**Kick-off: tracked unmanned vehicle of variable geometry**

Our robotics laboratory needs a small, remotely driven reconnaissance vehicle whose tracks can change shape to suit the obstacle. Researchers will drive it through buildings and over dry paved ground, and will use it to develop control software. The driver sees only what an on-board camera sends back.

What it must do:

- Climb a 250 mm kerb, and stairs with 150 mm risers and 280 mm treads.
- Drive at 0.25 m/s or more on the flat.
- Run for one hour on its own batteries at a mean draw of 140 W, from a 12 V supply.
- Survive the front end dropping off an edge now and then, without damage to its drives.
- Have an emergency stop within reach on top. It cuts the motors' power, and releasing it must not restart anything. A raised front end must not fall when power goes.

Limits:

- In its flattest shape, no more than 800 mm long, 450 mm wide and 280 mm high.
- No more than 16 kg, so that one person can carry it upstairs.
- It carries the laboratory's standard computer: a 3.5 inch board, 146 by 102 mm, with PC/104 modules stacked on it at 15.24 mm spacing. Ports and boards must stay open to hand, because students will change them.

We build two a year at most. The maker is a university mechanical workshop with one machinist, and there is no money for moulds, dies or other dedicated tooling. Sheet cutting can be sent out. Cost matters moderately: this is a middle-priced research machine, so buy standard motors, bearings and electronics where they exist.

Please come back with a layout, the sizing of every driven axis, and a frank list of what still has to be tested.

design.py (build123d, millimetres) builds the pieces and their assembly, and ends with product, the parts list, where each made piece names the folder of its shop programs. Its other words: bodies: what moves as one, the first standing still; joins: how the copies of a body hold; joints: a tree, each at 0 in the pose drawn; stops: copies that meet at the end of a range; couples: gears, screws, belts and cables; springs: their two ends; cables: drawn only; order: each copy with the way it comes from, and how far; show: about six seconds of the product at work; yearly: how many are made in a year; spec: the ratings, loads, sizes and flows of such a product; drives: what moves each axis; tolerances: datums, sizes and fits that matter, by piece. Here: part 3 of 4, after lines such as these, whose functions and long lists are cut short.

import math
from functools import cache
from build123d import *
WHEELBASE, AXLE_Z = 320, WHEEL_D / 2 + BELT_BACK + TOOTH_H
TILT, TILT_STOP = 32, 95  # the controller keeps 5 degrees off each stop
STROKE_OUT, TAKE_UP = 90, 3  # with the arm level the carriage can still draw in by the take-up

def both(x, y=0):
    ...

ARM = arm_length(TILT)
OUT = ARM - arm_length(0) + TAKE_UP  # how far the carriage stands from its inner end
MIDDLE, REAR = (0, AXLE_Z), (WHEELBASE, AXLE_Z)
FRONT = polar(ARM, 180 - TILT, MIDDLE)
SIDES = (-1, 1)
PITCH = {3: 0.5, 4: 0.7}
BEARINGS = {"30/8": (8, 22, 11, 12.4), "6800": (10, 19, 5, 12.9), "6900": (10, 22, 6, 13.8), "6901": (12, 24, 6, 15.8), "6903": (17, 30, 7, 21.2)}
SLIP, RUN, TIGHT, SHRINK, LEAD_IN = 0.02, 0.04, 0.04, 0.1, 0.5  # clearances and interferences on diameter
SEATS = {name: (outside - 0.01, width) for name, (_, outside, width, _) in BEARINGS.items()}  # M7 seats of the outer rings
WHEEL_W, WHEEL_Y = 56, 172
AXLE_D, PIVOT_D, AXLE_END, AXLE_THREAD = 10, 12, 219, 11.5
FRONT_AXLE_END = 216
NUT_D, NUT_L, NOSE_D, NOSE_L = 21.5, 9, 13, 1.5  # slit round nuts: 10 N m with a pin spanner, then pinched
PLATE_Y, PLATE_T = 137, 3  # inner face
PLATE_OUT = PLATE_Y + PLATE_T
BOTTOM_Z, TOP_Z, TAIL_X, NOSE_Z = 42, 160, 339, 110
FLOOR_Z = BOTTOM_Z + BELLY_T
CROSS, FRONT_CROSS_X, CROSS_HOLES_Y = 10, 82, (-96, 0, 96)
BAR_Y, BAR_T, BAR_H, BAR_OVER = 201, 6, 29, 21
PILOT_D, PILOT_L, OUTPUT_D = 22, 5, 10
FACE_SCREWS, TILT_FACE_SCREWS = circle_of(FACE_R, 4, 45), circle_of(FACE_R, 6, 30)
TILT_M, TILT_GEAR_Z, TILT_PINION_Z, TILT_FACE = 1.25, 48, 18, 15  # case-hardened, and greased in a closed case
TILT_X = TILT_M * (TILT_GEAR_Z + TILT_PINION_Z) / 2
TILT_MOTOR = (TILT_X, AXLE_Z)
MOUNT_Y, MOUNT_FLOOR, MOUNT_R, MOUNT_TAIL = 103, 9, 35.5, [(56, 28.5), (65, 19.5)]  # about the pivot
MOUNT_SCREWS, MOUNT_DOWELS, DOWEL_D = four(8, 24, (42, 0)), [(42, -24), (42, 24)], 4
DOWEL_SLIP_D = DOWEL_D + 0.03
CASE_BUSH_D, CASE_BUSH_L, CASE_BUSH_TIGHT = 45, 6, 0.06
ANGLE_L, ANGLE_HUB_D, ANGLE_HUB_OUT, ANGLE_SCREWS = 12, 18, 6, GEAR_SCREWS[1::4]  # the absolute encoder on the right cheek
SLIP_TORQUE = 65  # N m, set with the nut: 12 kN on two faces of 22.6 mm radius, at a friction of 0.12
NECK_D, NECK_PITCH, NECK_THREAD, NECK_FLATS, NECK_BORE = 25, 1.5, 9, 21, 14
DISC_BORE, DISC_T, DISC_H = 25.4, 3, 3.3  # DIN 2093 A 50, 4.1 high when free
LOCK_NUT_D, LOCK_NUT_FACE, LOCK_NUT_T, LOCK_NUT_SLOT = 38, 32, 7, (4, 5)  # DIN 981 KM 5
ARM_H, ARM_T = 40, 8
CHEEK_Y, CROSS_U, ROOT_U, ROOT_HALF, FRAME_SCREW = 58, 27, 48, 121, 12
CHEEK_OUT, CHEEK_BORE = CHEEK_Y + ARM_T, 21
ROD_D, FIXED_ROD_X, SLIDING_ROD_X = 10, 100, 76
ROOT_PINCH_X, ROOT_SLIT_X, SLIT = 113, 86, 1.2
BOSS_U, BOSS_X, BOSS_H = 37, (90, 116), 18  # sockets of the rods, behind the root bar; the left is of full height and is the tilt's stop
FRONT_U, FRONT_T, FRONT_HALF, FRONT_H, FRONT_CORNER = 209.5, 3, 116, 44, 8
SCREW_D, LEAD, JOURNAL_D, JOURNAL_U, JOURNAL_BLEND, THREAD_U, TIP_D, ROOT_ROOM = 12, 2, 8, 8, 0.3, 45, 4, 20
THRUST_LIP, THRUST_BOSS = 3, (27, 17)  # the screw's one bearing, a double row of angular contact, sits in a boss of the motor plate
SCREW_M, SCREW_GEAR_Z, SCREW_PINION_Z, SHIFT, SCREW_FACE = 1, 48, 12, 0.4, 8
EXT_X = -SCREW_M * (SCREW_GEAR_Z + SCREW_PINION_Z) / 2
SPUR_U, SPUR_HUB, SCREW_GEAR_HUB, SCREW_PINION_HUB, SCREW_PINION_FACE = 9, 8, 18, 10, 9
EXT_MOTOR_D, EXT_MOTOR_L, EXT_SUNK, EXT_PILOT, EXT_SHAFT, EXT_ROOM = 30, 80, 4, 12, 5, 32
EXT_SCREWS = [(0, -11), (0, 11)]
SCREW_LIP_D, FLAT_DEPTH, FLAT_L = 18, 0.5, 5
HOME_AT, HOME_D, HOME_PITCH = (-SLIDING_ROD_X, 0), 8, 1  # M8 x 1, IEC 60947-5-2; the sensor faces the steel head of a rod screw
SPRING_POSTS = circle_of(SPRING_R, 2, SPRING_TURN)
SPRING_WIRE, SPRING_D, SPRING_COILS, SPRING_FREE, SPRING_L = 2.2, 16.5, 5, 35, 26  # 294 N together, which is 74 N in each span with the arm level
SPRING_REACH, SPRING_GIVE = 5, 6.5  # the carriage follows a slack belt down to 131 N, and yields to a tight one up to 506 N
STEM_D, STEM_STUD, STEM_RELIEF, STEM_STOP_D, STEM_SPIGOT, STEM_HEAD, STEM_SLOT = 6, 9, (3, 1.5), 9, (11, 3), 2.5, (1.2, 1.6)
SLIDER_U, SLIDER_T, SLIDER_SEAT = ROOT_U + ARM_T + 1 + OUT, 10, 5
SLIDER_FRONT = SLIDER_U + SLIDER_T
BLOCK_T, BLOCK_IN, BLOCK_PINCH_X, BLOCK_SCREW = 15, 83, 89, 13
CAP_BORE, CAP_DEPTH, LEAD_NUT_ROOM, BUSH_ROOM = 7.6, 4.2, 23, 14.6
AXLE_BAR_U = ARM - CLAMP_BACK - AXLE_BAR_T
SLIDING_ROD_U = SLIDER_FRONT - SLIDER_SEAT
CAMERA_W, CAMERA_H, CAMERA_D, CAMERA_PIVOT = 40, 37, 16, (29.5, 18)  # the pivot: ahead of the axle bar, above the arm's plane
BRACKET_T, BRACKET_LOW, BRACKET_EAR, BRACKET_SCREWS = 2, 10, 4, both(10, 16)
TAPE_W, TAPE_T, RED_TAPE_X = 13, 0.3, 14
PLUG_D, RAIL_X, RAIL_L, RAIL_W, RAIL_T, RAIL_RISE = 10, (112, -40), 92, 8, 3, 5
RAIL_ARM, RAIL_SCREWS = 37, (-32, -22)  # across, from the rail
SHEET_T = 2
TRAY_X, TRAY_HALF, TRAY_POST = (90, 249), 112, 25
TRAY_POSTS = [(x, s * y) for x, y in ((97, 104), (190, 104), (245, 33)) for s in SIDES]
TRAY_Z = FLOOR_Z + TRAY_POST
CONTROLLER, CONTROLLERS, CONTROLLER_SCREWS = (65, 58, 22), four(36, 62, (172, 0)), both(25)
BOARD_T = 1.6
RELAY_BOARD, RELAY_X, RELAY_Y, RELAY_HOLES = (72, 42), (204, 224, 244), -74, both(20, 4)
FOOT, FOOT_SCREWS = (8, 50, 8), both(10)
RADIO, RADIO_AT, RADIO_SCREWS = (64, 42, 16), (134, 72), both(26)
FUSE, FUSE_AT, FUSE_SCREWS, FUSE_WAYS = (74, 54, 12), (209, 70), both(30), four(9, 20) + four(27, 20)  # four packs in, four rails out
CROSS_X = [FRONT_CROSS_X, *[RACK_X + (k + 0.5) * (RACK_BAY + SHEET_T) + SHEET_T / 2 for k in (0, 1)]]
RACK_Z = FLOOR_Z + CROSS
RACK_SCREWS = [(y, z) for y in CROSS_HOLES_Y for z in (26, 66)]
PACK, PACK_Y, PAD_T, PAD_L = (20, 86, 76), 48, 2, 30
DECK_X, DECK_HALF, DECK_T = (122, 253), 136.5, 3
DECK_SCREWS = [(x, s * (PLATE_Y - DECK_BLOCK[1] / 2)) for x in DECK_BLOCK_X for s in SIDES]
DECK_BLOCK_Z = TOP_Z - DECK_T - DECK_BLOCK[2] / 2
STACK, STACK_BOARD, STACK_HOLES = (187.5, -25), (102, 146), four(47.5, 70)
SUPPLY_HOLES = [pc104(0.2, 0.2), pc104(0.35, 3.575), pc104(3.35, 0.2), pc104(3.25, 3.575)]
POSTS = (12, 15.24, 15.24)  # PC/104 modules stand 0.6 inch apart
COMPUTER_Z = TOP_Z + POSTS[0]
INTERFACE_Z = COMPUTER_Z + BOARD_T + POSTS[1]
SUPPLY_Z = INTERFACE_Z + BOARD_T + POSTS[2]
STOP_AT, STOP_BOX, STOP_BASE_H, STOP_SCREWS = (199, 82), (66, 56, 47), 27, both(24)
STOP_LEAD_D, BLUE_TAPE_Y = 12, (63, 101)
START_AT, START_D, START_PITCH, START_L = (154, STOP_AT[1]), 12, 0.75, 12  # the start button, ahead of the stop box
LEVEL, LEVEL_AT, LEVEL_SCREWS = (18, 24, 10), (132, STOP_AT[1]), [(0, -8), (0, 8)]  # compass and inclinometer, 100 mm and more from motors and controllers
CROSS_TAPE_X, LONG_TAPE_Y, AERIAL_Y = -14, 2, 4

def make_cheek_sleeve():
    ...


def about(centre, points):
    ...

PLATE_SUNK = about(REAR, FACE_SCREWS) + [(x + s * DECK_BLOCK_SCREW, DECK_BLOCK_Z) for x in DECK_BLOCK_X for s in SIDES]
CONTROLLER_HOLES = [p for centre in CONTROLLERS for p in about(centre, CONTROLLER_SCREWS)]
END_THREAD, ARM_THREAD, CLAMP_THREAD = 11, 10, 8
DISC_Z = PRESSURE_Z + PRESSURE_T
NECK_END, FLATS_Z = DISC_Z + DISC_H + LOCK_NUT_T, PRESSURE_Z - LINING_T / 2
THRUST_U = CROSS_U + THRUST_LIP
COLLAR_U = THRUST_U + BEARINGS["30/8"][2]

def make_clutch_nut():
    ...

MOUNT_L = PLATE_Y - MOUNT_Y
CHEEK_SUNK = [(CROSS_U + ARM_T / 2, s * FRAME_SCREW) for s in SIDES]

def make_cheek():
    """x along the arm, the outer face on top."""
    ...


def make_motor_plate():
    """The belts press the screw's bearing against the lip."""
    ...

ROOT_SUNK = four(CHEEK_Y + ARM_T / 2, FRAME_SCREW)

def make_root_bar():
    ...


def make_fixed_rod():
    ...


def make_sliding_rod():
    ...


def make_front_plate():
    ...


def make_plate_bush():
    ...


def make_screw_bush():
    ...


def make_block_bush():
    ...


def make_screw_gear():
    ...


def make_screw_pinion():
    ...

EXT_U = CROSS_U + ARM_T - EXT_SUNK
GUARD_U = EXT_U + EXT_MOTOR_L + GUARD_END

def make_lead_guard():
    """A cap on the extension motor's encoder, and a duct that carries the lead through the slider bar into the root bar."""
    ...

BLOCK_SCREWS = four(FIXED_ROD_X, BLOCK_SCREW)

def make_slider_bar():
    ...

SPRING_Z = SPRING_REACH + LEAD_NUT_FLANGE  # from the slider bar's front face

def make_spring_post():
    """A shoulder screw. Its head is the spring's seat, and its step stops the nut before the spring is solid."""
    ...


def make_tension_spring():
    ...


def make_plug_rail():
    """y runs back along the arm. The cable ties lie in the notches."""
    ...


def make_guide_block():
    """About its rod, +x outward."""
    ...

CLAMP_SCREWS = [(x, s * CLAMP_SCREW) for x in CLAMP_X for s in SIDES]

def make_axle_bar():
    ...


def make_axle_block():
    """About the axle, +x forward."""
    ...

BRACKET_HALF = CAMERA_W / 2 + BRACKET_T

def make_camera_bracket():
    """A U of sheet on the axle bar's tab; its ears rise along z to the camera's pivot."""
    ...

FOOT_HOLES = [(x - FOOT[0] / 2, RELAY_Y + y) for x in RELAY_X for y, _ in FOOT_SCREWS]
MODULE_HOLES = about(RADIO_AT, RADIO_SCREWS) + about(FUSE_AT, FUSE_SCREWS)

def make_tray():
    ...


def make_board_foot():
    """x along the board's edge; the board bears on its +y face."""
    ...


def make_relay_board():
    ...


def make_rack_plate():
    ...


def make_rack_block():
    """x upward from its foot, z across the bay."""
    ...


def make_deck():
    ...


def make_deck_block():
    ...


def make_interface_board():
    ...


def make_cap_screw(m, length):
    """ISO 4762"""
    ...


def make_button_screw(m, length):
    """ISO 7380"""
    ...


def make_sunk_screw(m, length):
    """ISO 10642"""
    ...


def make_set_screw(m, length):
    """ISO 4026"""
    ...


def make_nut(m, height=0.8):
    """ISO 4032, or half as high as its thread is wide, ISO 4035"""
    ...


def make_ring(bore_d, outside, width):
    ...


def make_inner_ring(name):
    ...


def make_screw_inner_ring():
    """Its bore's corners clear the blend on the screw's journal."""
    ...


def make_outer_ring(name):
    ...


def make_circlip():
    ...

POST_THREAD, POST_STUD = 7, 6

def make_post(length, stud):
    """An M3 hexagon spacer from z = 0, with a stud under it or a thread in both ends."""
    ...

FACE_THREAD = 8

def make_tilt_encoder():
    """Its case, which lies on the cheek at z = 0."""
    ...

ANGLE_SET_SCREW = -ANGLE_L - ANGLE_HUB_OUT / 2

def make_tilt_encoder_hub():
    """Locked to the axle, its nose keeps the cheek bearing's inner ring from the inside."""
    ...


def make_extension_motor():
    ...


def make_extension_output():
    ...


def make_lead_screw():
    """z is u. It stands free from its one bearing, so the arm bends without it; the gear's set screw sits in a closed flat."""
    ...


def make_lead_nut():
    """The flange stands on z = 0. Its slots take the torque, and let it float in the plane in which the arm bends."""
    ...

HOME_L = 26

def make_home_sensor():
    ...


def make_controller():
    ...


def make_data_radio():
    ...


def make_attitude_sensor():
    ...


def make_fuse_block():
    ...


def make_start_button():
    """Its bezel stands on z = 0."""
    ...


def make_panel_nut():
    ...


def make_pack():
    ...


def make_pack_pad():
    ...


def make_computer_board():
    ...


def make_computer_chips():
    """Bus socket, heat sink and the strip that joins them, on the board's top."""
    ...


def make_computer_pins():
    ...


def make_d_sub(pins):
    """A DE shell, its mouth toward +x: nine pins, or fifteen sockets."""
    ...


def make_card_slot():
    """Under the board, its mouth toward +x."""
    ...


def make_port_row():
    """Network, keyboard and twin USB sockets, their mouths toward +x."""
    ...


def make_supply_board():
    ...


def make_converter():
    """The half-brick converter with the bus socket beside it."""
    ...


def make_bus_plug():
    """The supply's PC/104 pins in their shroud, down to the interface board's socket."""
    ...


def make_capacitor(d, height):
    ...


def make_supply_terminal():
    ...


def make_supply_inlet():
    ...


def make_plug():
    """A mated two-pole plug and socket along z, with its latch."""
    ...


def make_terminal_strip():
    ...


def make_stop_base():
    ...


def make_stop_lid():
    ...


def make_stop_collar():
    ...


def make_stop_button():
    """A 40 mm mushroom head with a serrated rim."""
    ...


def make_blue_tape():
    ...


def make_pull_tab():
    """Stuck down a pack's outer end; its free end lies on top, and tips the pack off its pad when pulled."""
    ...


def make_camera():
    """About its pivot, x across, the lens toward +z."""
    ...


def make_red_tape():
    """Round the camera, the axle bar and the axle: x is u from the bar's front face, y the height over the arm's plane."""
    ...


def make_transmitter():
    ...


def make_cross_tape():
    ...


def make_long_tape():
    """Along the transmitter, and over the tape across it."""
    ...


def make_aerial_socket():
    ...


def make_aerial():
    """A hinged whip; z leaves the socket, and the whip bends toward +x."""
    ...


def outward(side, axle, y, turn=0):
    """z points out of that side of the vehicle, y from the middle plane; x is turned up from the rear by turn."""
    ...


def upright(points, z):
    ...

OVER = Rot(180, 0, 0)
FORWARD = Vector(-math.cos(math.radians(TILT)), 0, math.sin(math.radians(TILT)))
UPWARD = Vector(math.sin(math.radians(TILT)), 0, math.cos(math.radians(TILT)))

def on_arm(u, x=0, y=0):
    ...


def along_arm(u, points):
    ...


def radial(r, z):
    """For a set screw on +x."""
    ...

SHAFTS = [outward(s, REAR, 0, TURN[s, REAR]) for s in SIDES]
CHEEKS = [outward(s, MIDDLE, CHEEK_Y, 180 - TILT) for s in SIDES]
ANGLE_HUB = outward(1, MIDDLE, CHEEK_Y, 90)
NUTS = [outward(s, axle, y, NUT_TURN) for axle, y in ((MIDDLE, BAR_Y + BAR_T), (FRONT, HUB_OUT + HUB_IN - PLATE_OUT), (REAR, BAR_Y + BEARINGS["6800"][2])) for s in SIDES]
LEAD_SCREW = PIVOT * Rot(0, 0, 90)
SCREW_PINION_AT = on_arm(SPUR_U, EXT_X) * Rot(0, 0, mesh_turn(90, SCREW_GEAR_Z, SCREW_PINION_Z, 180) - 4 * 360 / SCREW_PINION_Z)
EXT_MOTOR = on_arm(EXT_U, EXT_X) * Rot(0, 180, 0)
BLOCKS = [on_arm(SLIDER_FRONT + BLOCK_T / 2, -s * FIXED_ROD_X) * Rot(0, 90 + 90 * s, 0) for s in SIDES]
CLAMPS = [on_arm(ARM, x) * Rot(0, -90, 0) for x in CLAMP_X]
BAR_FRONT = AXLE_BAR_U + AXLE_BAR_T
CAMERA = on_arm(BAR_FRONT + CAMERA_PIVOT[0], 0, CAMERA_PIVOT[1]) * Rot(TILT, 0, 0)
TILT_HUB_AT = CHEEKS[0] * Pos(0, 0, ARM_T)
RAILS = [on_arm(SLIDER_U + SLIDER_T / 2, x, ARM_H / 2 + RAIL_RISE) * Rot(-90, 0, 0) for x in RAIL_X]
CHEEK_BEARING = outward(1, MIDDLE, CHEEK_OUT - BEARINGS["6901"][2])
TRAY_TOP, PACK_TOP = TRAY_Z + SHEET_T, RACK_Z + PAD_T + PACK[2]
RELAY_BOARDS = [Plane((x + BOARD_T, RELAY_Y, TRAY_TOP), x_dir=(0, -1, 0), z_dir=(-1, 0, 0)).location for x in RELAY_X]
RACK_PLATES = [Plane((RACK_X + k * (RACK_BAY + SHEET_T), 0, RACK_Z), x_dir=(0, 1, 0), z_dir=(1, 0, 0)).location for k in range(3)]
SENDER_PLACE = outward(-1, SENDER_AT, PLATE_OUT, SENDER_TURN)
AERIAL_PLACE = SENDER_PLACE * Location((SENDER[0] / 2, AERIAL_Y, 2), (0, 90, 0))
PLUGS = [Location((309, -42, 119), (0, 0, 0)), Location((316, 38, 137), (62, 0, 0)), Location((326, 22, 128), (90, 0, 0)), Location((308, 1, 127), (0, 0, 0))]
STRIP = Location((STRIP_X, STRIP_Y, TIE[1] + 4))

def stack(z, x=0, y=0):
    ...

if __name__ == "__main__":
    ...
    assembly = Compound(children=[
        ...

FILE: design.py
        TILT_HUB_AT * Pos(0, 0, DISC_Z + DISC_H) * make_clutch_nut(),  # Clutch nut, thread lock-1
        CHEEK_BEARING * make_outer_ring("6901"),  # Cheek bearing outer ring-1
        CHEEK_BEARING * make_inner_ring("6901"),  # Cheek bearing inner ring-1
        outward(1, MIDDLE, CHEEK_OUT) * make_cheek_sleeve(),  # Cheek sleeve-1
        CHEEKS[1] * make_tilt_encoder(),  # Tilt encoder-1
        *[CHEEKS[1] * Pos(x, y, ARM_T) * make_cap_screw(4, 16) for x, y in ANGLE_SCREWS],  # Encoder screw
        ANGLE_HUB * make_tilt_encoder_hub(),  # Tilt encoder hub-1
        ANGLE_HUB * radial((PIVOT_D - RUN) / 2 + 3, ANGLE_SET_SCREW) * make_set_screw(3, 3),  # Encoder set screw, thread lock-1
        # Arm
        *[p * make_cheek() for p in CHEEKS],  # Cheek
        on_arm(CROSS_U) * make_motor_plate(),  # Motor plate-1

        *[p * Pos(x, y, ARM_T) * make_sunk_screw(4, 16) for p in CHEEKS for x, y in CHEEK_SUNK],  # Cheek screw
        on_arm(ROOT_U) * make_root_bar(),  # Root bar-1
        *[p * make_sunk_screw(4, 16) for p in along_arm(ROOT_U + ARM_T, ROOT_SUNK)],  # Root screw
        *[p * make_fixed_rod() for p in along_arm(BOSS_U, both(FIXED_ROD_X))],  # Fixed rod
        *[p * Rot(90, 0, 0) * make_cap_screw(4, 35) for p in along_arm(ROOT_U + ARM_T / 2, both(ROOT_PINCH_X, -ARM_H / 2))],  # Root pinch screw
        on_arm(FRONT_U) * make_front_plate(),  # Front plate-1
        *[p * make_sunk_screw(3, 12) for p in along_arm(FRONT_U + FRONT_T, both(FIXED_ROD_X))],  # Front plate screw
        *[p * make_plate_bush() for p in along_arm(FRONT_U, both(SLIDING_ROD_X))],  # Plate bush
        on_arm(FRONT_U) * make_screw_bush(),  # Screw bush-1
        on_arm(ROOT_U + ARM_T, *HOME_AT) * make_home_sensor(),  # Home sensor-1
        on_arm(ROOT_U, *HOME_AT) * OVER * make_nut(HOME_D, 0.5),  # Sensor nut-1
        # Extension drive
        EXT_MOTOR * make_extension_motor(),  # Extension motor-1
        SCREW_PINION_AT * Pos(0, 0, EXT_U - SPUR_U) * OVER * make_extension_output(),  # Extension output-1
        *[p * OVER * make_sunk_screw(3, 10) for p in along_arm(CROSS_U, about((EXT_X, 0), EXT_SCREWS))],  # Extension motor screw
        on_arm(GUARD_U, EXT_X) * Rot(0, 180, 0) * make_lead_guard(),  # Lead guard-1
        SCREW_PINION_AT * make_screw_pinion(),  # Screw pinion-1
        SCREW_PINION_AT * radial(EXT_SHAFT / 2 - FLAT_DEPTH + 3, SPUR_HUB / 2) * make_set_screw(3, 3),  # Pinion set screw, thread lock-1
        LEAD_SCREW * make_lead_screw(),  # Lead screw-1
        LEAD_SCREW * Pos(0, 0, SPUR_U) * make_screw_gear(),  # Screw gear-1
        LEAD_SCREW * radial(JOURNAL_D / 2 - FLAT_DEPTH + 5, SPUR_U + SPUR_HUB / 2) * make_set_screw(4, 5),  # Gear set screw, thread lock-1
        on_arm(THRUST_U) * make_outer_ring("30/8"),  # Screw bearing outer ring-1
        on_arm(THRUST_U) * make_screw_inner_ring(),  # Screw bearing inner ring-1
        on_arm(COLLAR_U) * make_circlip(),  # Bearing circlip-1
        # Carriage
        on_arm(SLIDER_U) * make_slider_bar(),  # Slider bar-1
        on_arm(SLIDER_FRONT + SPRING_REACH) * make_lead_nut(),  # Lead nut-1
        *[p * make_tension_spring() for p in along_arm(SLIDER_FRONT + SPRING_Z, SPRING_POSTS)],  # Tension spring
        *[p * make_spring_post() for p in along_arm(SLIDER_FRONT, SPRING_POSTS)],  # Spring post, thread lock
        *[p * make_plug_rail() for p in RAILS],  # Plug rail
        *[p * Pos(x, 0, -RAIL_RISE) * make_ring(3.2, 7, RAIL_RISE) for p in RAILS for x in RAIL_SCREWS],  # Rail spacer
        *[p * Pos(x, 0, RAIL_T) * make_button_screw(3, 16) for p in RAILS for x in RAIL_SCREWS],  # Rail screw
        *[p * make_guide_block() for p in BLOCKS],  # Guide block
        *[on_arm(SLIDER_U, -s * FIXED_ROD_X) * make_block_bush() for s in SIDES],  # Block bush
        *[p * Location((BLOCK_PINCH_X - FIXED_ROD_X, ARM_H / 2 - 2 * CAP_DEPTH, 0), (-90, 0, 0)) * make_cap_screw(4, 25) for p in BLOCKS],  # Block pinch screw
        *[p * OVER * make_cap_screw(4, 16) for p in along_arm(SLIDER_U + CAP_DEPTH, BLOCK_SCREWS)],  # Block screw
        *[p * make_sliding_rod() for p in along_arm(SLIDING_ROD_U, both(SLIDING_ROD_X))],  # Sliding rod
        *[p * make_sunk_screw(4, 12) for p in [q * OVER for q in along_arm(SLIDER_U, both(SLIDING_ROD_X))] + along_arm(BAR_FRONT, both(SLIDING_ROD_X))],  # Rod screw
        on_arm(AXLE_BAR_U) * make_axle_bar(),  # Axle bar-1
        *[p * make_axle_block() for p in CLAMPS],  # Axle block
        *[p * OVER * make_sunk_screw(3, 12) for p in along_arm(AXLE_BAR_U, CLAMP_SCREWS)],  # Axle block screw
        *[p * radial((PIVOT_D - RUN) / 2 + 5, 0) * make_set_screw(4, 5) for p in CLAMPS],  # Axle set screw
        on_arm(BAR_FRONT) * make_camera_bracket(),  # Camera bracket-1
        *[p * make_button_screw(3, 6) for p in along_arm(BAR_FRONT + BRACKET_T, BRACKET_SCREWS)],  # Bracket screw
        CAMERA * make_camera(),  # Camera-1
        *[CAMERA * Location((s * BRACKET_HALF, 0, 0), (0, s * 90, 0)) * make_button_screw(3, 6) for s in SIDES],  # Camera screw
        *[p * Rot(0, -90, 0) * make_red_tape() for p in along_arm(BAR_FRONT, both(RED_TAPE_X))],  # Camera tape
        # Tray and controllers
        *[Location((x, y, FLOOR_Z), (0, 0, 180 * (y > 0))) * make_controller() for x, y in CONTROLLERS],  # Motor controller
        *[p * make_post(TRAY_POST, False) for p in upright(TRAY_POSTS, FLOOR_Z)],  # Tray post
        *[p * OVER * make_button_screw(3, 8) for p in upright(CONTROLLER_HOLES + TRAY_POSTS, BOTTOM_Z)],  # Floor screw
        Location((0, 0, TRAY_Z)) * make_tray(),  # Tray-1
        *[p * make_cap_screw(3, 8) for p in upright(TRAY_POSTS, TRAY_TOP)],  # Tray screw
        *[Location((x - FOOT[0] / 2, RELAY_Y, TRAY_TOP), (0, 0, -90)) * make_board_foot() for x in RELAY_X],  # Board foot
        *[p * OVER * make_button_screw(3, 8) for p in upright(FOOT_HOLES, TRAY_Z)],  # Foot screw
        *[p * make_relay_board() for p in RELAY_BOARDS],  # Relay board
        *[p * Pos(x, y) * OVER * make_button_screw(3, 8) for p in RELAY_BOARDS for x, y in RELAY_HOLES],  # Relay board screw
        Location((*RADIO_AT, TRAY_TOP)) * make_data_radio(),  # Data radio-1
        Location((*FUSE_AT, TRAY_TOP)) * make_fuse_block(),  # Fuse block-1
        *[p * OVER * make_button_screw(3, 8) for p in upright(MODULE_HOLES, TRAY_Z)],  # Module screw
        # Battery rack
        *[p * make_rack_plate() for p in RACK_PLATES],  # Rack plate
        *[p * Location((y, 0, SHEET_T), (0, 0, 90)) * make_rack_block() for p in RACK_PLATES[:2] for y in CROSS_HOLES_Y],  # Rack block
        *[RACK_PLATES[2] * Pos(y, z, SHEET_T) * make_cap_screw(3, 50) for y, z in RACK_SCREWS],  # Rack screw
        *[RACK_PLATES[0] * Pos(y, z) * OVER * make_nut(3) for y, z in RACK_SCREWS],  # Rack nut
        *[Location((x, s * PACK_Y, RACK_Z)) * make_pack_pad() for x in CROSS_X[1:] for s in SIDES],  # Pack pad
        *[Location((x, s * PACK_Y, RACK_Z + PAD_T)) * make_pack() for x in CROSS_X[1:] for s in SIDES],  # Battery pack
        *[Plane((x, s * (PACK_Y + PACK[1] / 2), PACK_TOP), x_dir=(0, s, 0), z_dir=(s, 0, 0)).location * make_pull_tab() for x in CROSS_X[1:] for s in SIDES],  # Pull tab
        *[p * make_plug() for p in PLUGS],  # Pack plug
        STRIP * make_terminal_strip(),  # Terminal strip-1
        # Deck
        *[Location((x, y, DECK_BLOCK_Z)) * make_deck_block() for x, y in DECK_SCREWS],  # Deck block
        *[outward(s, p, PLATE_OUT) * make_sunk_screw(3, 10) for s in SIDES for p in PLATE_SUNK[4:]],  # Deck block screw
        Location((0, 0, TOP_Z - DECK_T)) * make_deck(),  # Deck-1
        *[p * make_cap_screw(3, 8) for p in upright(DECK_SCREWS, TOP_Z)],  # Deck screw
        *[stack(TOP_Z, x, y) * make_post(POSTS[0], True) for x, y in STACK_HOLES],  # Computer post
        *[stack(TOP_Z - DECK_T, x, y) * OVER * make_nut(3) for x, y in STACK_HOLES],  # Computer post nut
        stack(COMPUTER_Z) * make_computer_board(),  # Computer board-1
        stack(COMPUTER_Z + BOARD_T) * make_computer_chips(),  # Computer heat sink-1
        stack(COMPUTER_Z + BOARD_T, -33, -69.5) * make_computer_pins(),  # Computer front header-1
        stack(COMPUTER_Z + BOARD_T, 33, -69.5) * make_computer_pins(),  # Computer rear header-1
        stack(COMPUTER_Z + BOARD_T, STACK_BOARD[0] / 2, -42) * make_d_sub(pins=True),  # Computer serial port-1
        stack(COMPUTER_Z + BOARD_T, STACK_BOARD[0] / 2, -9) * make_d_sub(pins=False),  # Computer video port-1
        stack(COMPUTER_Z, STACK_BOARD[0] / 2, 20) * make_card_slot(),  # Computer card slot-1
        stack(COMPUTER_Z + BOARD_T, STACK_BOARD[0] / 2 + 1, 8) * make_port_row(),  # Computer port row-1
        *[stack(COMPUTER_Z + BOARD_T, x, y) * make_post(POSTS[1], True) for x, y in STACK_HOLES],  # Interface post
        stack(INTERFACE_Z) * make_interface_board(),  # Interface board-1
        *[stack(INTERFACE_Z + BOARD_T, x, y) * make_post(POSTS[2], True) for x, y in SUPPLY_HOLES],  # Supply post
        *[stack(INTERFACE_Z, x, y) * OVER * make_nut(3) for x, y in SUPPLY_HOLES[1:]],  # Supply post nut
        *[stack(INTERFACE_Z + BOARD_T, x, y) * make_button_screw(3, 6) for x, y in STACK_HOLES[1:]],  # Interface screw
        stack(SUPPLY_Z) * make_supply_board(),  # Supply board-1
        stack(SUPPLY_Z) * make_bus_plug(),  # Supply bus plug-1
        stack(SUPPLY_Z + BOARD_T) * make_converter(),  # Supply converter-1
        stack(SUPPLY_Z + BOARD_T, 32.5, -52) * make_capacitor(9, 12),  # Supply input capacitor-1
        stack(SUPPLY_Z + BOARD_T, 18, 3) * make_capacitor(13, 14),  # Supply output capacitor-1
        stack(SUPPLY_Z + BOARD_T, -4, -5) * make_supply_terminal(),  # Supply terminal-1
        stack(SUPPLY_Z + BOARD_T, -46, -7) * make_supply_inlet(),  # Supply inlet-1
        *[stack(SUPPLY_Z + BOARD_T, x, y) * make_button_screw(3, 6) for x, y in SUPPLY_HOLES[:3]],  # Supply screw
        stack(SUPPLY_Z + BOARD_T, *SUPPLY_HOLES[3]) * make_post(POSTS[2], True),  # Top post-1
        Location((*LEVEL_AT, TOP_Z)) * make_attitude_sensor(),  # Attitude sensor-1
        *[p * OVER * make_button_screw(3, 8) for p in upright(about(LEVEL_AT, LEVEL_SCREWS), TOP_Z - DECK_T)],  # Sensor screw
        # Start and stop buttons, and transmitter
        Location((*START_AT, TOP_Z)) * make_start_button(),  # Start button-1
        Location((*START_AT, TOP_Z - DECK_T)) * OVER * make_panel_nut(),  # Start button nut-1
        Location((*STOP_AT, TOP_Z)) * make_stop_base(),  # Stop box-1
        Location((*STOP_AT, TOP_Z + STOP_BASE_H)) * make_stop_lid(),  # Stop box lid-1
        Location((*STOP_AT, TOP_Z + STOP_BOX[2])) * make_stop_collar(),  # Stop button collar-1
        Location((*STOP_AT, TOP_Z + STOP_BOX[2] + 6)) * make_stop_button(),  # Emergency stop button-1
        *[p * OVER * make_button_screw(3, 10) for p in upright(about(STOP_AT, STOP_SCREWS), TOP_Z - DECK_T)],  # Stop box screw
        *[Location((STOP_AT[0], y, TOP_Z), (90, 0, 0)) * make_blue_tape() for y in BLUE_TAPE_Y],  # Stop box tape
        SENDER_PLACE * make_transmitter(),  # Video transmitter-1
        SENDER_PLACE * Plane.YZ.offset(CROSS_TAPE_X).location * make_cross_tape(),  # Transmitter cross tape-1
        SENDER_PLACE * Location((0, LONG_TAPE_Y, 0), (90, 0, 0)) * make_long_tape(),  # Transmitter long tape-1
        AERIAL_PLACE * make_aerial_socket(),  # Aerial socket-1
        AERIAL_PLACE * Location((0, 0, 6), (0, 0, 90)) * make_aerial(),  # Aerial-1
    ])


# ---- The product

def each(name, *numbers):
    """Copies of a piece: each("Pin", 4) is the first four, each("Pin", 3, 4) the third to the fourth."""
    first, last = (1, *numbers) if len(numbers) == 1 else numbers
    return [f"{name}-{k}" for k in range(first, last + 1)]


def one(*names, k=1):
    return [f"{name}-{k}" for name in names]


def share(name, count, k):
    """The k-th set of count copies: the left side's is the first."""
    return each(name, count * (k - 1) + 1, count * k)


def made(material, finish, *names, **more):
    return {name: {"folder": name.split(",")[0].lower().replace(" ", "_"), "material": material, "finish": finish, **more} for name in names}


def bought(what, *names, **more):
    return {name: {"bought": what, "finish": "steel", **more} for name in names}


def unit(what, parts):
    """The parts of one bought unit: finish, grams and tapped holes of each."""
    return {name: {"bought": what, "finish": finish, "grams": grams, **({"threads": threads[0]} if threads else {})} for name, (finish, grams, *threads) in parts.items()}


def thread(m, start, end, male=False, pitch=None):
    return {"male": male, "d": m, "pitch": pitch or PITCH[m], "from": list(start), "to": list(end)}


def face_threads(points, depth):
    return [thread(3, (x, y, 0), (x, y, depth)) for x, y in points]


def post_threads(length):
    return [thread(3, (0, 0, length), (0, 0, length - POST_THREAD)), thread(3, (0, 0, 0), (0, 0, -POST_STUD), male=True)]


def axle_threads(end, sides):
    return [thread(AXLE_D, (0, 0, s * end), (0, 0, s * (end - AXLE_THREAD)), male=True, pitch=1) for s in sides]


def put(copies, way=None, travel=30, **more):
    return {"put": [copies] if isinstance(copies, str) else copies, **({"from": list(way), "travel": travel} if way else {}), **more}


def group(name, *steps):
    return {"group": name, "steps": list(steps)}


def rings(bearing, k=1):
    return one(f"{bearing} outer ring", f"{bearing} inner ring", k=k)


def arm_point(u, x=0, y=0):
    return tuple(on_arm(u, x, y).position)


ALUMINIUM, LAMINATE = "aluminium 6061-T6", "phenolic laminate"
UP, DOWN, BACK, AHEAD, LEFT, RIGHT = (0, 0, 1), (0, 0, -1), (1, 0, 0), (-1, 0, 0), (0, -1, 0), (0, 1, 0)
TIP, HEEL, ARM_UP, ARM_DOWN = tuple(FORWARD), tuple(-FORWARD), tuple(UPWARD), tuple(-UPWARD)
HANDS = ((1, "left", LEFT, RIGHT), (2, "right", RIGHT, LEFT))  # copy number, name, the way out and the way in

PIECES = {
    **made(ALUMINIUM, "aluminium", "Left side plate", "Right side plate", "Belly", "Cross bar", "Tie rod", "Bar spacer", "Side bar", "Rear wheel", "Middle wheel", "Front wheel",
           "Hub sleeve", "Long sleeve", "Bar sleeve", "Drive spacer", "Cheek sleeve", "Bearing housing", "Tilt mount", "Cheek", "Motor plate", "Root bar", "Front plate",
           "Slider bar", "Guide block", "Axle block", "Deck block", "Plug rail"),
    **made(ALUMINIUM, "#6d7074 anodised aluminium", "Wheel flange"),
    **made(ALUMINIUM, "#1e1f21 anodised aluminium", "Axle bar"),
    **made("aluminium 5052-H32", "aluminium", "Camera bracket"),
    **made("steel C45", "blackened steel", "Axle nut, thread lock", threads=[thread(AXLE_D, (0, 0, 0), (0, 0, NOSE_L + NUT_L), pitch=1)]),
    **made("alloy steel 42CrMo4", "steel", "Middle axle", threads=axle_threads(AXLE_END, SIDES)),
    **made("alloy steel 42CrMo4", "steel", "Front axle", threads=axle_threads(FRONT_AXLE_END, SIDES)),
    **made("alloy steel 42CrMo4", "steel", "Drive shaft", threads=axle_threads(AXLE_END, (1,))),
    **made("alloy steel 42CrMo4", "steel", "Screw pinion"),
    **made("alloy steel 42CrMo4", "steel", "Tilt hub", threads=[thread(NECK_D, (0, 0, NECK_END), (0, 0, NECK_END - NECK_THREAD), male=True, pitch=NECK_PITCH)]),
    **made("steel C45", "steel", "Pressure ring"),
    **made("steel C45", "blackened steel", "Spring post, thread lock", threads=[thread(4, (0, 0, -STEM_STUD), (0, 0, 0), male=True)]),
    **made("spring steel", "blackened steel", "Tension spring"),
    **made("case-hardening steel 16MnCr5", "steel", "Tilt gear", "Tilt pinion"),
    **made("hardened shaft steel", "steel", "Fixed rod", "Sliding rod"),
    **made("steel C45", "blackened steel", "Screw gear"),
    **made("phosphor bronze", "bronze", "Plate bush", "Screw bush", "Block bush", "Pinion bush", "Hub bush", "Friction washer"),
    **made("PETG", "black plastic", "Lead guard"),
    **made(LAMINATE, "#202224 plastic", "Tray", "Deck"),
    **made(LAMINATE, "#dedcae plastic", "Rack plate"),
    **made("acetal (POM)", "#e6e3c8 plastic", "Rack block"),
    **made("acetal (POM)", "black plastic", "Board foot"),
    **made("FR4", "#c9b52c plastic", "Relay board"),
    **made("FR4", "#d8d8c4 plastic", "Interface board"),
    **made("phosphor bronze", "bronze", "Case bush"),
    **bought("double-sided polyurethane timing belt 50 DT20/1480, T20, steel cords", "Track belt", finish="#eeeade plastic", material="TPU", grams=610),
    **bought("ISO7380 M4x12", "Frame screw, thread lock", "Spacer screw, thread lock", "Mount screw, thread lock"),
    **bought("ISO7380 M4x16", "Belly bolt"),
    **bought("ISO7380 M4x20", "Belly screw"),
    **bought("ISO7380 M3x8", "Floor screw", "Foot screw", "Relay board screw", "Module screw"),
    **bought("ISO7380 M3x8", "Sensor screw", finish="stainless steel"),
    **bought("ISO7380 M3x10", "Stop box screw"),
    **bought("ISO7380 M3x16", "Rail screw"),
    **bought("plain spacer 3.2 x 7 x 5", "Rail spacer", finish="aluminium", grams=0.4),
    **bought("ISO7380 M3x6", "Bracket screw", "Camera screw", "Interface screw", "Supply screw"),
    **bought("ISO10642 M4x12", "Rod screw"),
    **bought("ISO10642 M4x16", "Cheek screw", "Root screw"),
    **bought("ISO10642 M3x8", "Gearhead screw"),
    **bought("ISO10642 M3x10", "Extension motor screw", "Deck block screw"),
    **bought("ISO10642 M3x12", "Front plate screw", "Axle block screw"),
    **bought("ISO10642 M3x16", "Tilt gearhead screw"),
    **bought("ISO4762 M3x8", "Nut pinch screw", finish="blackened steel"),
    **bought("ISO4762 M3x8", "Housing screw", "Tray screw", "Deck screw"),
    **bought("ISO4762 M3x50", "Rack screw", finish="blackened steel"),
    **bought("ISO4762 M4x10", "Side bar screw"),
    **bought("ISO4762 M4x16", "Block screw", finish="blackened steel"),
    **bought("ISO4762 M4x16", "Gear screw, thread lock", "Encoder screw"),
    **bought("ISO4762 M4x25", "Block pinch screw", finish="blackened steel"),
    **bought("ISO4762 M4x35", "Root pinch screw", finish="blackened steel"),
    **bought("ISO4026 M4x5", "Gear set screw, thread lock", "Wheel set screw, thread lock", "Axle set screw"),
    **bought("ISO4026 M3x3", "Pinion set screw, thread lock", "Encoder set screw, thread lock"),
    **bought("ISO4035 M8x1", "Sensor nut"),
    **bought("slotted lock nut DIN 981 KM 5, M25 x 1.5", "Clutch nut, thread lock", grams=25, threads=[thread(NECK_D, (0, 0, 0), (0, 0, LOCK_NUT_T), pitch=NECK_PITCH)]),
    **bought("disc spring DIN 2093 A 50, 50 x 25.4 x 3, 4.1 high when free", "Clutch disc spring", finish="blackened steel", grams=34),
    **bought("internal circlip DIN 472 22 x 1", "Bearing circlip", finish="blackened steel", grams=0.7, flexible=True),
    **bought("ISO4032 M4", "Belly nut"),
    **bought("ISO4032 M3", "Rack nut", "Computer post nut", "Supply post nut"),
    **bought("ISO2338 4x12", "Mount dowel"),
    **bought("parallel key DIN 6885 A 4x4x28", "Wheel key", finish="steel", grams=3.4),
    **bought("hardened support washer DIN 988 S 10 x 16 x 1.2", "Axle washer", finish="steel", grams=1.1),
    **{f"{name} bearing {ring} ring": {"bought": "sealed deep-groove ball bearing {}-2RS, {} x {} x {}".format(size, *BEARINGS[size]), "finish": "steel"} for ring in ("outer", "inner")
       for name, size in (("Wheel", "6900"), ("Drive", "6903"), ("Bar", "6800"), ("Cheek", "6901"))},
    **unit("double-row angular contact ball bearing 30/8-2RS, 8 x 22 x 11", {"Screw bearing outer ring": ("steel", 14), "Screw bearing inner ring": ("steel", 6)}),
    **bought("hexagon spacer M3 x 25, tapped through", "Tray post", finish="nickel", grams=3, threads=[thread(3, (0, 0, 0), (0, 0, TRAY_POST))]),
    **{name: {"bought": f"hexagon spacer M3 x {length}, male and female", "finish": "nickel", "grams": 2, "threads": post_threads(length)}
       for name, length in zip(("Computer post", "Interface post", "Supply post", "Top post"), (*POSTS, POSTS[2]))},
    **unit("DC gear motor 12 V 40 W, planetary gearhead 100:1, 4.9 N m, 50 rpm, with encoder, spring brake 0.1 N m and suppression capacitors",
           {"Drive gearhead": ("steel", 230, face_threads(FACE_SCREWS, -FACE_THREAD)), "Drive motor": ("black paint", 310), "Drive output": ("steel", 20)}),
    **unit("DC gear motor 12 V 40 W, all-steel planetary gearhead 480:1, 20 N m, 10 rpm, with encoder, spring brake 0.1 N m and suppression capacitors",
           {"Tilt gearhead": ("blackened steel", 390, face_threads(TILT_FACE_SCREWS, -FACE_THREAD)), "Tilt motor": ("black paint", 310), "Tilt output": ("steel", 25)}),
    **unit("hollow-shaft absolute encoder, 12 mm bore, 12 bit, SSI, 5 V 0.1 W",
           {"Tilt encoder": ("black plastic", 24, [thread(4, (x, y, 0), (x, y, -ARM_THREAD)) for x, y in ANGLE_SCREWS]),
            "Tilt encoder hub": ("aluminium", 7, [thread(3, (ANGLE_HUB_D / 2, 0, ANGLE_SET_SCREW), (PIVOT_D / 2, 0, ANGLE_SET_SCREW))])}),
    **unit("brushless motor 12 V 100 W, 0.15 N m, 6400 rpm, with Hall sensors and encoder",
           {"Extension motor": ("black paint", 300, face_threads(EXT_SCREWS, -FACE_THREAD)), "Extension output": ("steel", 6)}),
    **unit("lead screw Tr12x2 with machined ends and flanged bronze nut", {"Lead screw": ("steel", 128), "Lead nut": ("bronze", 44)}),
    **bought("inductive home sensor M8 x 1, flush, 2 mm range, 12 V", "Home sensor", finish="nickel", grams=9, threads=[thread(HOME_D, (0, 0, 0), (0, 0, -HOME_L), male=True, pitch=HOME_PITCH)]),
    **bought("motor controller, brushed or brushless, 12 V, 10 A, 15 A peak, 5 V logic supply, RS232, with two encoder inputs, enable input and brake output", "Motor controller", finish="black paint", grams=110, threads=face_threads(CONTROLLER_SCREWS, FACE_THREAD)),
    **bought("two-way data radio 868 MHz with built-in aerial, RS232, 5 V 1 W", "Data radio", finish="black plastic", grams=55, threads=face_threads(RADIO_SCREWS, FACE_THREAD)),
    **bought("compass and two-axis inclinometer, I2C, 5 V 0.1 W", "Attitude sensor", finish="black plastic", grams=7, threads=face_threads(LEVEL_SCREWS, FACE_THREAD)),
    **bought("lithium polymer battery 12 V 3.2 Ah with protection board and thermistor", "Battery pack", finish="white plastic", grams=255),
    **bought("self-adhesive hook-and-loop tape 10 wide, both halves", "Pack pad", finish="black fabric", material="fabric", grams=0.6),
    **bought("two-pole plug and socket 15 A, keyed", "Pack plug", finish="white plastic", grams=5),
    **bought("eight-way mini blade fuse block 60 A with minus bus, seven fuses 15 A and one 5 A", "Fuse block", finish="black plastic", grams=75, threads=face_threads(FUSE_SCREWS, FACE_THREAD)),
    **bought("panel push button 12 mm, momentary, normally open, 12 V 0.4 A", "Start button", finish="#2f8f4e plastic", grams=5,
             threads=[thread(START_D, (0, 0, -START_L), (0, 0, 0), male=True, pitch=START_PITCH)]),
    **bought("panel nut M12 x 0.75", "Start button nut", finish="brass", grams=1, threads=[thread(START_D, (0, 0, 0), (0, 0, 2), pitch=START_PITCH)]),
    **bought("four-way terminal strip 15 A", "Terminal strip", finish="white plastic", grams=12),
    **unit("3.5 inch single-board computer 5 V 8 W with PC/104 bus",
           {"Computer board": ("#1d4a35 plastic", 70), "Computer heat sink": ("black plastic", 60), "Computer front header": ("brass", 1), "Computer rear header": ("brass", 1), "Computer serial port": ("steel", 9),
            "Computer video port": ("steel", 9), "Computer port row": ("steel", 20), "Computer card slot": ("black plastic", 4)}),
    **unit("PC/104 power supply, 12 V in, isolated 5 V 5 A and 12 V 1 A out, fused",
           {"Supply board": ("#e4e2c4 plastic", 35), "Supply converter": ("#26282b plastic", 75), "Supply input capacitor": ("aluminium", 2), "Supply output capacitor": ("aluminium", 3),
            "Supply bus plug": ("black plastic", 5), "Supply terminal": ("#3f9a5c plastic", 6), "Supply inlet": ("white plastic", 4)}),
    **unit("emergency stop station, 40 mm twist-release mushroom, three normally closed contacts 12 V 3 A",
           {"Stop box": ("black plastic", 70, face_threads(STOP_SCREWS, FACE_THREAD)), "Stop box lid": ("#e3b414 plastic", 35), "Stop button collar": ("black plastic", 10),
            "Emergency stop button": ("#c42a30 plastic", 20)}),
    **bought("adhesive PVC tape 13 mm, blue", "Stop box tape", finish="#4f93cf plastic", material="PVC", grams=0.6, flexible=True),
    **bought("adhesive PVC tape 13 mm, red", "Camera tape", finish="#d8404c plastic", material="PVC", grams=0.6, flexible=True),
    **bought("adhesive PVC tape 13 mm, dark red", "Transmitter long tape", finish="#a8222e plastic", material="PVC", grams=0.2, flexible=True),
    **bought("adhesive PVC tape 13 mm, black", "Transmitter cross tape", finish="black plastic", material="PVC", grams=0.2, flexible=True),
    **bought("glass-cloth adhesive tape 13 mm, yellow", "Pull tab", finish="#d9a91e plastic", material="fabric", grams=0.4, flexible=True),
    **bought("analogue camera 12 V 1 W", "Camera", finish="#cfcdc4 paint", grams=45, threads=[thread(3, (s * CAMERA_W / 2, 0, 0), (s * (CAMERA_W / 2 - 6), 0, 0)) for s in SIDES]),
    **unit("video transmitter 12 V 2 W with hinged aerial", {"Video transmitter": ("#8d9092 paint", 16), "Aerial socket": ("brass", 1.2), "Aerial": ("#e6d8c8 plastic", 8)}),
}

IDLER_NAMES = [("left middle wheel", "Middle wheel-1"), ("right middle wheel", "Middle wheel-2"), ("left front wheel", "Front wheel-1"), ("right front wheel", "Front wheel-2")]
WHEELS = [wheel_copy for _, wheel_copy in IDLER_NAMES] + each("Rear wheel", 2)

BODIES = {
    "chassis": [],
    "arm": [*one("Tilt hub", "Hub bush", "Tilt gear", "Pressure ring", "Clutch disc spring", "Clutch nut, thread lock", "Cheek bearing outer ring", "Motor plate", "Screw bearing outer ring", "Bearing circlip",
                 "Root bar", "Front plate", "Screw bush", "Home sensor", "Sensor nut", "Extension motor", "Lead guard", "Tilt encoder"),
            *each("Gear screw, thread lock", 8), *each("Cheek screw", 4), *each("Root screw", 4),
            *[c for name in ("Friction washer", "Cheek", "Fixed rod", "Root pinch screw", "Front plate screw", "Plate bush", "Extension motor screw", "Encoder screw") for c in each(name, 2)]],
    "lead nut": one("Lead nut"),
    "carriage": [*one("Slider bar", "Axle bar", "Front axle", "Camera bracket", "Camera"), *each("Axle block screw", 8),
                 *[c for name in ("Spring post, thread lock", "Tension spring", "Plug rail", "Guide block", "Block bush", "Block pinch screw", "Sliding rod", "Bracket screw", "Camera screw", "Camera tape")
                   for c in each(name, 2)],
                 *[c for name in ("Block screw", "Rod screw", "Rail spacer", "Rail screw", "Axle block", "Axle set screw") for c in each(name, 4)],
                 *each("Wheel bearing inner ring", 5, 8), *each("Long sleeve", 3, 6),
                 *[c for name in ("Hub sleeve", "Axle washer", "Axle nut, thread lock", "Nut pinch screw") for c in each(name, 3, 4)]],
    "tilt pinion": one("Tilt output", "Tilt pinion"),
    "lead screw": one("Lead screw", "Screw gear", "Gear set screw, thread lock", "Screw bearing inner ring"),
    "screw pinion": one("Extension output", "Screw pinion", "Pinion set screw, thread lock"),
    **{name: [wheel_copy, *share("Wheel flange", 2, k), *share("Wheel bearing outer ring", 2, k)] for k, (name, wheel_copy) in enumerate(IDLER_NAMES, 1)},
    **{f"{hand} rear wheel": [*one("Rear wheel", "Drive output", "Drive shaft", "Wheel key", "Wheel set screw, thread lock", "Drive spacer", "Drive bearing inner ring", "Bar bearing inner ring", k=k),
                              *share("Wheel flange", 2, k + 4), *one("Axle nut, thread lock", "Nut pinch screw", k=k + 4)] for k, hand, *_ in HANDS},
}

JOINS = [
    *[[flange, wheel_copy, "press"] for k, wheel_copy in enumerate(WHEELS, 1) for flange in share("Wheel flange", 2, k)],  # shrunk on, with retaining compound
    *[[ring, wheel_copy, "press"] for k, wheel_copy in enumerate(WHEELS[:4], 1) for ring in share("Wheel bearing outer ring", 2, k)],
    *[[*one(*pair, k=k), "press"] for k in (1, 2) for pair in (("Drive bearing outer ring", "Bearing housing"), ("Drive bearing inner ring", "Drive shaft"), ("Bar bearing outer ring", "Side bar"))],
    ["Hub bush-1", "Tilt hub-1", "press"], ["Cheek bearing outer ring-1", "Cheek-2", "press"],
    ["Screw bearing outer ring-1", "Motor plate-1", "press"], ["Bearing circlip-1", "Motor plate-1", "snap"],
    ["Screw bearing inner ring-1", "Lead screw-1", "glue"],  # retaining compound: the journal slides in, and no force passes the balls
    ["Terminal strip-1", "Tie rod-1", "glue"],
    *[[bush, "Front plate-1", "press"] for bush in (*each("Plate bush", 2), "Screw bush-1")],
    *[[part, "Tilt mount-1", "press"] for part in (*each("Mount dowel", 2), "Pinion bush-1", "Case bush-1")],
    ["Pinion bush-2", "Left side plate-1", "press"], ["Lead guard-1", "Extension motor-1", "glue"],
    *[[rod, "Root bar-1", "clamp"] for rod in each("Fixed rod", 2)],
    *[[*one("Block bush", "Guide block", k=k), "clamp"] for k in (1, 2)],
    *[[pad, f"Cross bar-{2 + k // 2}", "glue"] for k, pad in enumerate(each("Pack pad", 4))],
    *[[*one("Battery pack", "Pack pad", k=k), "rests"] for k in range(1, 5)],  # held down by hook and loop
    *[[*one("Pull tab", "Battery pack", k=k), "glue"] for k in range(1, 5)],
    *[[tape, "Stop box lid-1", "glue"] for tape in each("Stop box tape", 2)],
    *[[tape, "Axle bar-1", "glue"] for tape in each("Camera tape", 2)],
    ["Video transmitter-1", "Left side plate-1", "glue"],  # by double-sided tape
    *[[tape, "Video transmitter-1", "glue"] for tape in one("Transmitter cross tape", "Transmitter long tape")],
    *[[part, "Computer board-1", "solder"]  # as bought; the heat sink is bonded to its chip
      for part in one("Computer heat sink", "Computer serial port", "Computer video port", "Computer port row", "Computer card slot", "Computer front header", "Computer rear header")],
]


def hinge(name, on, moves, at, axis=RIGHT, **more):
    return {"name": name, "type": "hinge", "on": on, "moves": moves, "at": list(at), "axis": list(axis), **more}


def across(axle, y):
    return axle[0], y, axle[1]


JOINTS = [
    hinge("tilt", "chassis", "arm", across(MIDDLE, 0), range=[-TILT_STOP - TILT, TILT_STOP - TILT]),  # without power, the motor's brake holds it
    # With slack belts the springs hold the carriage ahead of the lead nut by their reach, so the nut's limits lie that much further in than the carriage's.
    {"name": "extension", "type": "slide", "on": "arm", "moves": "lead nut", "at": list(arm_point(SLIDER_U)), "axis": list(TIP),
     "range": [round(-OUT - SPRING_REACH, 1), STROKE_OUT - SPRING_REACH], "after": {"tension": SPRING_REACH}},
    {"name": "tension", "type": "slide", "on": "lead nut", "moves": "carriage", "at": list(arm_point(SLIDER_FRONT)), "axis": list(TIP), "range": [-SPRING_GIVE, SPRING_REACH], "holds_by": "load"},
    hinge("tilt pinion", "chassis", "tilt pinion", across(TILT_MOTOR, -MOUNT_Y)),
    hinge("lead screw", "arm", "lead screw", arm_point(COLLAR_U), TIP),
    hinge("screw pinion", "arm", "screw pinion", arm_point(EXT_U, EXT_X), TIP),
    *[hinge(f"{hand} track", "chassis", f"{hand} rear wheel", across(REAR, out[1] * WHEEL_Y), LEFT) for _, hand, out, _ in HANDS],
    *[hinge(f"{hand} {name} wheel", on, f"{hand} {name} wheel", across(axle, out[1] * WHEEL_Y), LEFT)
      for name, on, axle in (("middle", "chassis", MIDDLE), ("front", "carriage", FRONT)) for _, hand, out, _ in HANDS],
]

STOPS = [*[{"joint": "tilt", "at": way * TILT_STOP - TILT, "between": ["Root bar-1", "Tilt mount-1"]} for way in SIDES],
         {"joint": "tension", "at": -SPRING_GIVE, "between": one("Lead nut", "Spring post, thread lock")}, {"joint": "tension", "at": SPRING_REACH, "between": one("Lead nut", "Slider bar")}]

SPRINGS = [{"copy": f"Tension spring-{k}", "from": ["lead nut", list(arm_point(SLIDER_FRONT + SPRING_Z, *p))], "to": ["carriage", list(arm_point(SLIDER_FRONT + SPRING_Z + SPRING_L, *p))]}
           for k, p in enumerate(SPRING_POSTS, 1)]

COUPLES = [
    {"follows": "tilt pinion", "drive": "tilt", "ratio": -TILT_GEAR_Z / TILT_PINION_Z, "between": ["Tilt pinion-1", "Tilt gear-1"]},
    {"follows": "lead screw", "drive": "extension", "ratio": -360 / LEAD, "between": ["Lead screw-1", "Lead nut-1"], "unit": True},
    {"follows": "screw pinion", "drive": "lead screw", "ratio": -SCREW_GEAR_Z / SCREW_PINION_Z, "between": ["Screw pinion-1", "Screw gear-1"]},
    *[{"follows": f"{hand} {name.lower()}", "drive": f"{hand} track", "between": one(name, "Rear wheel", k=k), "belt": f"Track belt-{k}"}
      for name in ("Middle wheel", "Front wheel") for k, hand, *_ in HANDS],
]

THRUST = 400

# The computer sets the lead nut by the tilt's absolute encoder, and the springs keep the belts at 74 N a span, with the arm level as well as
# upright and bent back; half a millimetre of lag is 4 N. On a kerb's crest they yield, and the thrust stays near 500 N.
# The clutch lies between the arm and the brake: it slips when the front wheels land with more than 280 N, and the absolute encoder keeps the angle.
DRIVE_RATINGS = [
    *[{"joint": f"{hand} track", "by": one("Drive gearhead", "Drive output", k=k), "rated": 4.9, "peak": 9, "speed": 300, "brake": True} for k, hand, *_ in HANDS],
    {"joint": "tilt", "by": ["Tilt gearhead-1", "Tilt output-1"], "rated": 48, "peak": SLIP_TORQUE, "speed": 21, "brake": True},
    {"joint": "extension", "by": ["Extension motor-1", "Extension output-1"], "rated": THRUST, "peak": 600, "speed": 50},
]

BELT_PULL = (Vector(across(REAR, 0)) - Vector(across(FRONT, 0))).normalized() - FORWARD  # of the upper and the lower span together

LOADS = [
    {"on": "Front axle-1", "newtons": 65, "way": list(UP), "at": list(across(FRONT, 0))},  # half the weight, on a kerb
    {"on": "Front axle-1", "newtons": round(1000 * SLIP_TORQUE / ARM), "way": list(ARM_UP), "at": list(across(FRONT, 0))},  # a landing that slips the clutch
    {"on": "Front axle-1", "newtons": round(THRUST * BELT_PULL.length / -BELT_PULL.dot(FORWARD)), "way": list(BELT_PULL.normalized()), "at": list(across(FRONT, 0))},  # the belts, at the extension's rated force
    {"joint": "tilt", "newton_metres": 53},  # the same with the arm upright
    {"on": "Emergency stop button-1", "newtons": 150, "way": list(DOWN)},
]


def placed_holes(points, z, d, position=0.035):
    return [{"at": [x, y, z], "d": d, "size": "H7", "position": position} for x, y in points]


def toleranced(datums, *features):
    return {"general": "ISO 2768-mK", "datums": datums, "features": [feature for holes in features for feature in holes]}


TOLERANCES = {
    "Left side plate": toleranced([[200, 55, 0], [*MIDDLE, PLATE_T / 2]], placed_holes(about(MIDDLE, MOUNT_DOWELS), PLATE_T / 2, DOWEL_SLIP_D),
                                  placed_holes([TILT_MOTOR], PLATE_T / 2, PILOT_D), placed_holes([REAR], PLATE_T / 2, PILOT_D, 0.05)),
    "Right side plate": toleranced([[200, -55, 0], [0, -AXLE_Z, PLATE_T / 2]], placed_holes([(WHEELBASE, -AXLE_Z)], PLATE_T / 2, PILOT_D, 0.05)),
    "Side bar": toleranced([[WHEELBASE / 2, 0, 0], [0, 0, BAR_T / 2]], placed_holes([(WHEELBASE, 0)], BAR_T / 2, SEATS["6800"][0], 0.05)),
    "Motor plate": toleranced([[0, ARM_H / 2 - 4, THRUST_BOSS[1]], [0, 0, ARM_T]], placed_holes([(EXT_X, 0)], (ARM_T - EXT_SUNK) / 2, EXT_PILOT)),
    "Tilt mount": toleranced([[MOUNT_TAIL[1][0] - 2, 0, MOUNT_L], [TILT_X, 0, MOUNT_FLOOR / 2]], placed_holes(MOUNT_DOWELS, MOUNT_L - 5, DOWEL_D),
                             placed_holes([(0, 0)], MOUNT_FLOOR - CASE_BUSH_L / 2, CASE_BUSH_D)),
}


def way_of(place, x=0, y=0):
    """A direction in a placed piece, as the vehicle sees it."""
    return (place * Pos(x, y)).position - place.position


def idler_steps(k, wheel_copy, out, inward):
    return group(f"wheel {k}", put(wheel_copy), put(f"Wheel flange-{2 * k - 1}", inward), put(f"Wheel flange-{2 * k}", out),
                 put(rings("Wheel bearing", 2 * k - 1), inward), put(f"Hub sleeve-{k}", out, 40), put(rings("Wheel bearing", 2 * k), out))


def side_steps(k, hand, out, inward):
    """A side plate with its track drive. The bearing is pressed onto its shaft by the inner ring, then into its housing by the outer ring, with a tube that clears the collar."""
    return group(f"{hand} side", put(f"{hand.title()} side plate-1"), put(one("Drive gearhead", "Drive motor", "Drive output", k=k), inward), put(share("Gearhead screw", 4, k), out),
                 group(f"{hand} housing", put(f"Bearing housing-{k}"), group(f"{hand} shaft", put(f"Drive shaft-{k}"), put(rings("Drive bearing", k), inward)), put(f"@{hand} shaft", out)),
                 put(f"@{hand} housing", out), put(share("Housing screw", 3, k), out), put(f"Wheel key-{k}", way_of(SHAFTS[k - 1], x=1)),
                 put(each("Deck block", 4)[k - 1::2], inward), put(share("Deck block screw", 4, k), out))


def wheel_steps(k, hand, out, inward):
    """The three wheels of a side, its belt, its side bar and its nuts."""
    return [put(f"Axle washer-{k + 2}", out, 90), put([f"Long sleeve-{k}", f"Long sleeve-{k + 2}"], out, 90),
            idler_steps(k, WHEELS[k - 1], out, inward), put(f"@wheel {k}", out, 80), idler_steps(k + 2, WHEELS[k + 1], out, inward), put(f"@wheel {k + 2}", out, 80),
            group(f"{hand} drive wheel", put(f"Rear wheel-{k}"), put(f"Wheel flange-{2 * k + 7}", inward), put(f"Wheel flange-{2 * k + 8}", out)), put(f"@{hand} drive wheel", out, 80),
            put(f"Wheel set screw, thread lock-{k}", way_of(SHAFTS[k - 1], x=1), 60), put([f"Bar sleeve-{k}", f"Drive spacer-{k}", f"Long sleeve-{k + 4}"], out, 40),
            put(f"Track belt-{k}", in_place="wound"),  # slipped over the flanges with the arm raised and drawn in
            group(f"{hand} bar", put(f"Side bar-{k}"), put(rings("Bar bearing", k), inward)), put(f"@{hand} bar", out), put(share("Side bar screw", 2, k), out),
            put(each("Axle nut, thread lock", 6)[k - 1::2], out), put(each("Nut pinch screw", 6)[k - 1::2], way_of(NUTS[k - 1], y=1), 20)]


ORDER = [
    side_steps(*HANDS[0]), put("@left side"), put("Pinion bush-2", RIGHT),
    group("arm",
          put("Motor plate-1"), put(rings("Screw bearing"), TIP), put("Bearing circlip-1", TIP), put(one("Extension motor", "Extension output"), TIP), put(each("Extension motor screw", 2), HEEL),
          put("Cheek-1", LEFT), put(each("Cheek screw", 2), LEFT),
          group("tilt drive", put("Tilt mount-1"), put(["Pinion bush-1", "Case bush-1", *each("Mount dowel", 2)], LEFT, 40), put(one("Tilt gearhead", "Tilt motor", "Tilt output"), RIGHT, 40),
                put(each("Tilt gearhead screw", 6), LEFT, 50), put("Tilt pinion-1", LEFT, 40),
                group("clutch", put("Tilt hub-1"), *[put(copy, LEFT) for copy in (*one("Hub bush", "Friction washer", "Tilt gear"), "Friction washer-2", *one("Pressure ring", "Clutch disc spring", "Clutch nut, thread lock"))]),
                put("@clutch", LEFT, 80)),
          put("@tilt drive", LEFT, 160), put(each("Gear screw, thread lock", 8), RIGHT),
          put("Screw pinion-1", HEEL, 20), put("Pinion set screw, thread lock-1", way_of(SCREW_PINION_AT, x=1)),
          group("right cheek", put("Cheek-2"), put(rings("Cheek bearing"), RIGHT), put(one("Tilt encoder", "Tilt encoder hub"), LEFT), put(each("Encoder screw", 2), RIGHT)),
          put("@right cheek", RIGHT, 60), put(each("Cheek screw", 3, 4), RIGHT),
          group("root", put("Root bar-1"), put("Home sensor-1", HEEL), put("Sensor nut-1", HEEL), put(each("Fixed rod", 2), TIP), put(each("Root pinch screw", 2), ARM_DOWN, 40)),
          put("@root", TIP, 80), put(each("Root screw", 4), TIP), put("Lead guard-1", TIP, 70),
          group("slider", put("Slider bar-1"), put(each("Guide block", 2), TIP), put(each("Block bush", 2), TIP), put(each("Block pinch screw", 2), ARM_UP, 40), put(each("Block screw", 4), HEEL),
                put(each("Sliding rod", 2), TIP), put(each("Rod screw", 2), HEEL)), put("@slider", TIP, 150),
          put(one("Lead screw", "Lead nut"), TIP, 230), put(each("Tension spring", 2), TIP), put(each("Spring post, thread lock", 2), TIP, 50),
          put("Screw gear-1", path=[list(-22.5 * FORWARD), list(70 * UPWARD)]), put("Gear set screw, thread lock-1", ARM_UP),
          put(each("Rail spacer", 4), ARM_UP), put(each("Plug rail", 2), ARM_UP), put(each("Rail screw", 4), ARM_UP),
          group("front plate", put("Front plate-1"), put([*each("Plate bush", 2), "Screw bush-1"], HEEL)), put("@front plate", TIP, 40), put(each("Front plate screw", 2), TIP),
          group("axle bar", put("Axle bar-1"), put(each("Axle block", 4), TIP), put(each("Axle block screw", 8), HEEL), put("Camera bracket-1", TIP), put(each("Bracket screw", 2), TIP, 40)),
          put("@axle bar", TIP), put(each("Rod screw", 3, 4), TIP), put("Front axle-1", RIGHT, 350), put(each("Axle set screw", 4), TIP),
          put("Middle axle-1", RIGHT, 350), put("Cheek sleeve-1", RIGHT, 160), put("Axle washer-1", LEFT, 90), put("Axle washer-2", RIGHT, 90)),
    put("@arm", RIGHT, 330), put(each("Mount screw, thread lock", 4), LEFT),
    put(each("Bar spacer", 2), LEFT), put(each("Spacer screw, thread lock", 2), RIGHT),
    group("floor",
          put("Belly-1"), put(each("Cross bar", 3), UP), put(each("Belly bolt", 3), DOWN), put(each("Belly nut", 3), UP),
          group("rack", put("Rack plate-3"), put(each("Rack screw", 6), BACK, 60), put(each("Rack block", 4, 6), AHEAD, 60), put("Rack plate-2", AHEAD, 40), put(each("Rack block", 3), AHEAD, 40),
                put("Rack plate-1", AHEAD), put(each("Rack nut", 6), AHEAD)), put("@rack", UP), put(each("Belly screw", 6), DOWN),
          put([*each("Motor controller", 4), *each("Tray post", 6)], UP), put(each("Floor screw", 14), DOWN),
          group("tray", put("Tray-1"), *[step for k in (1, 2, 3) for step in (
              group(f"relay board {k}", put(f"Board foot-{k}"), put(f"Relay board-{k}", BACK), put(share("Relay board screw", 2, k), BACK)), put(f"@relay board {k}", UP, 50))],
                put(one("Data radio", "Fuse block"), UP), put([*each("Foot screw", 6), *each("Module screw", 4)], DOWN)), put("@tray", path=[[0, 0, 2], [-8, 0, 0], [0, 0, 70]]), put(each("Tray screw", 6), UP)),
    put("@floor", RIGHT, 340), put("Tie rod-1", RIGHT), put(each("Frame screw, thread lock", 4), LEFT),
    group("right side with spacers", side_steps(*HANDS[1]), put("@right side"), put(each("Bar spacer", 3, 4), RIGHT), put(each("Spacer screw, thread lock", 3, 4), LEFT)),
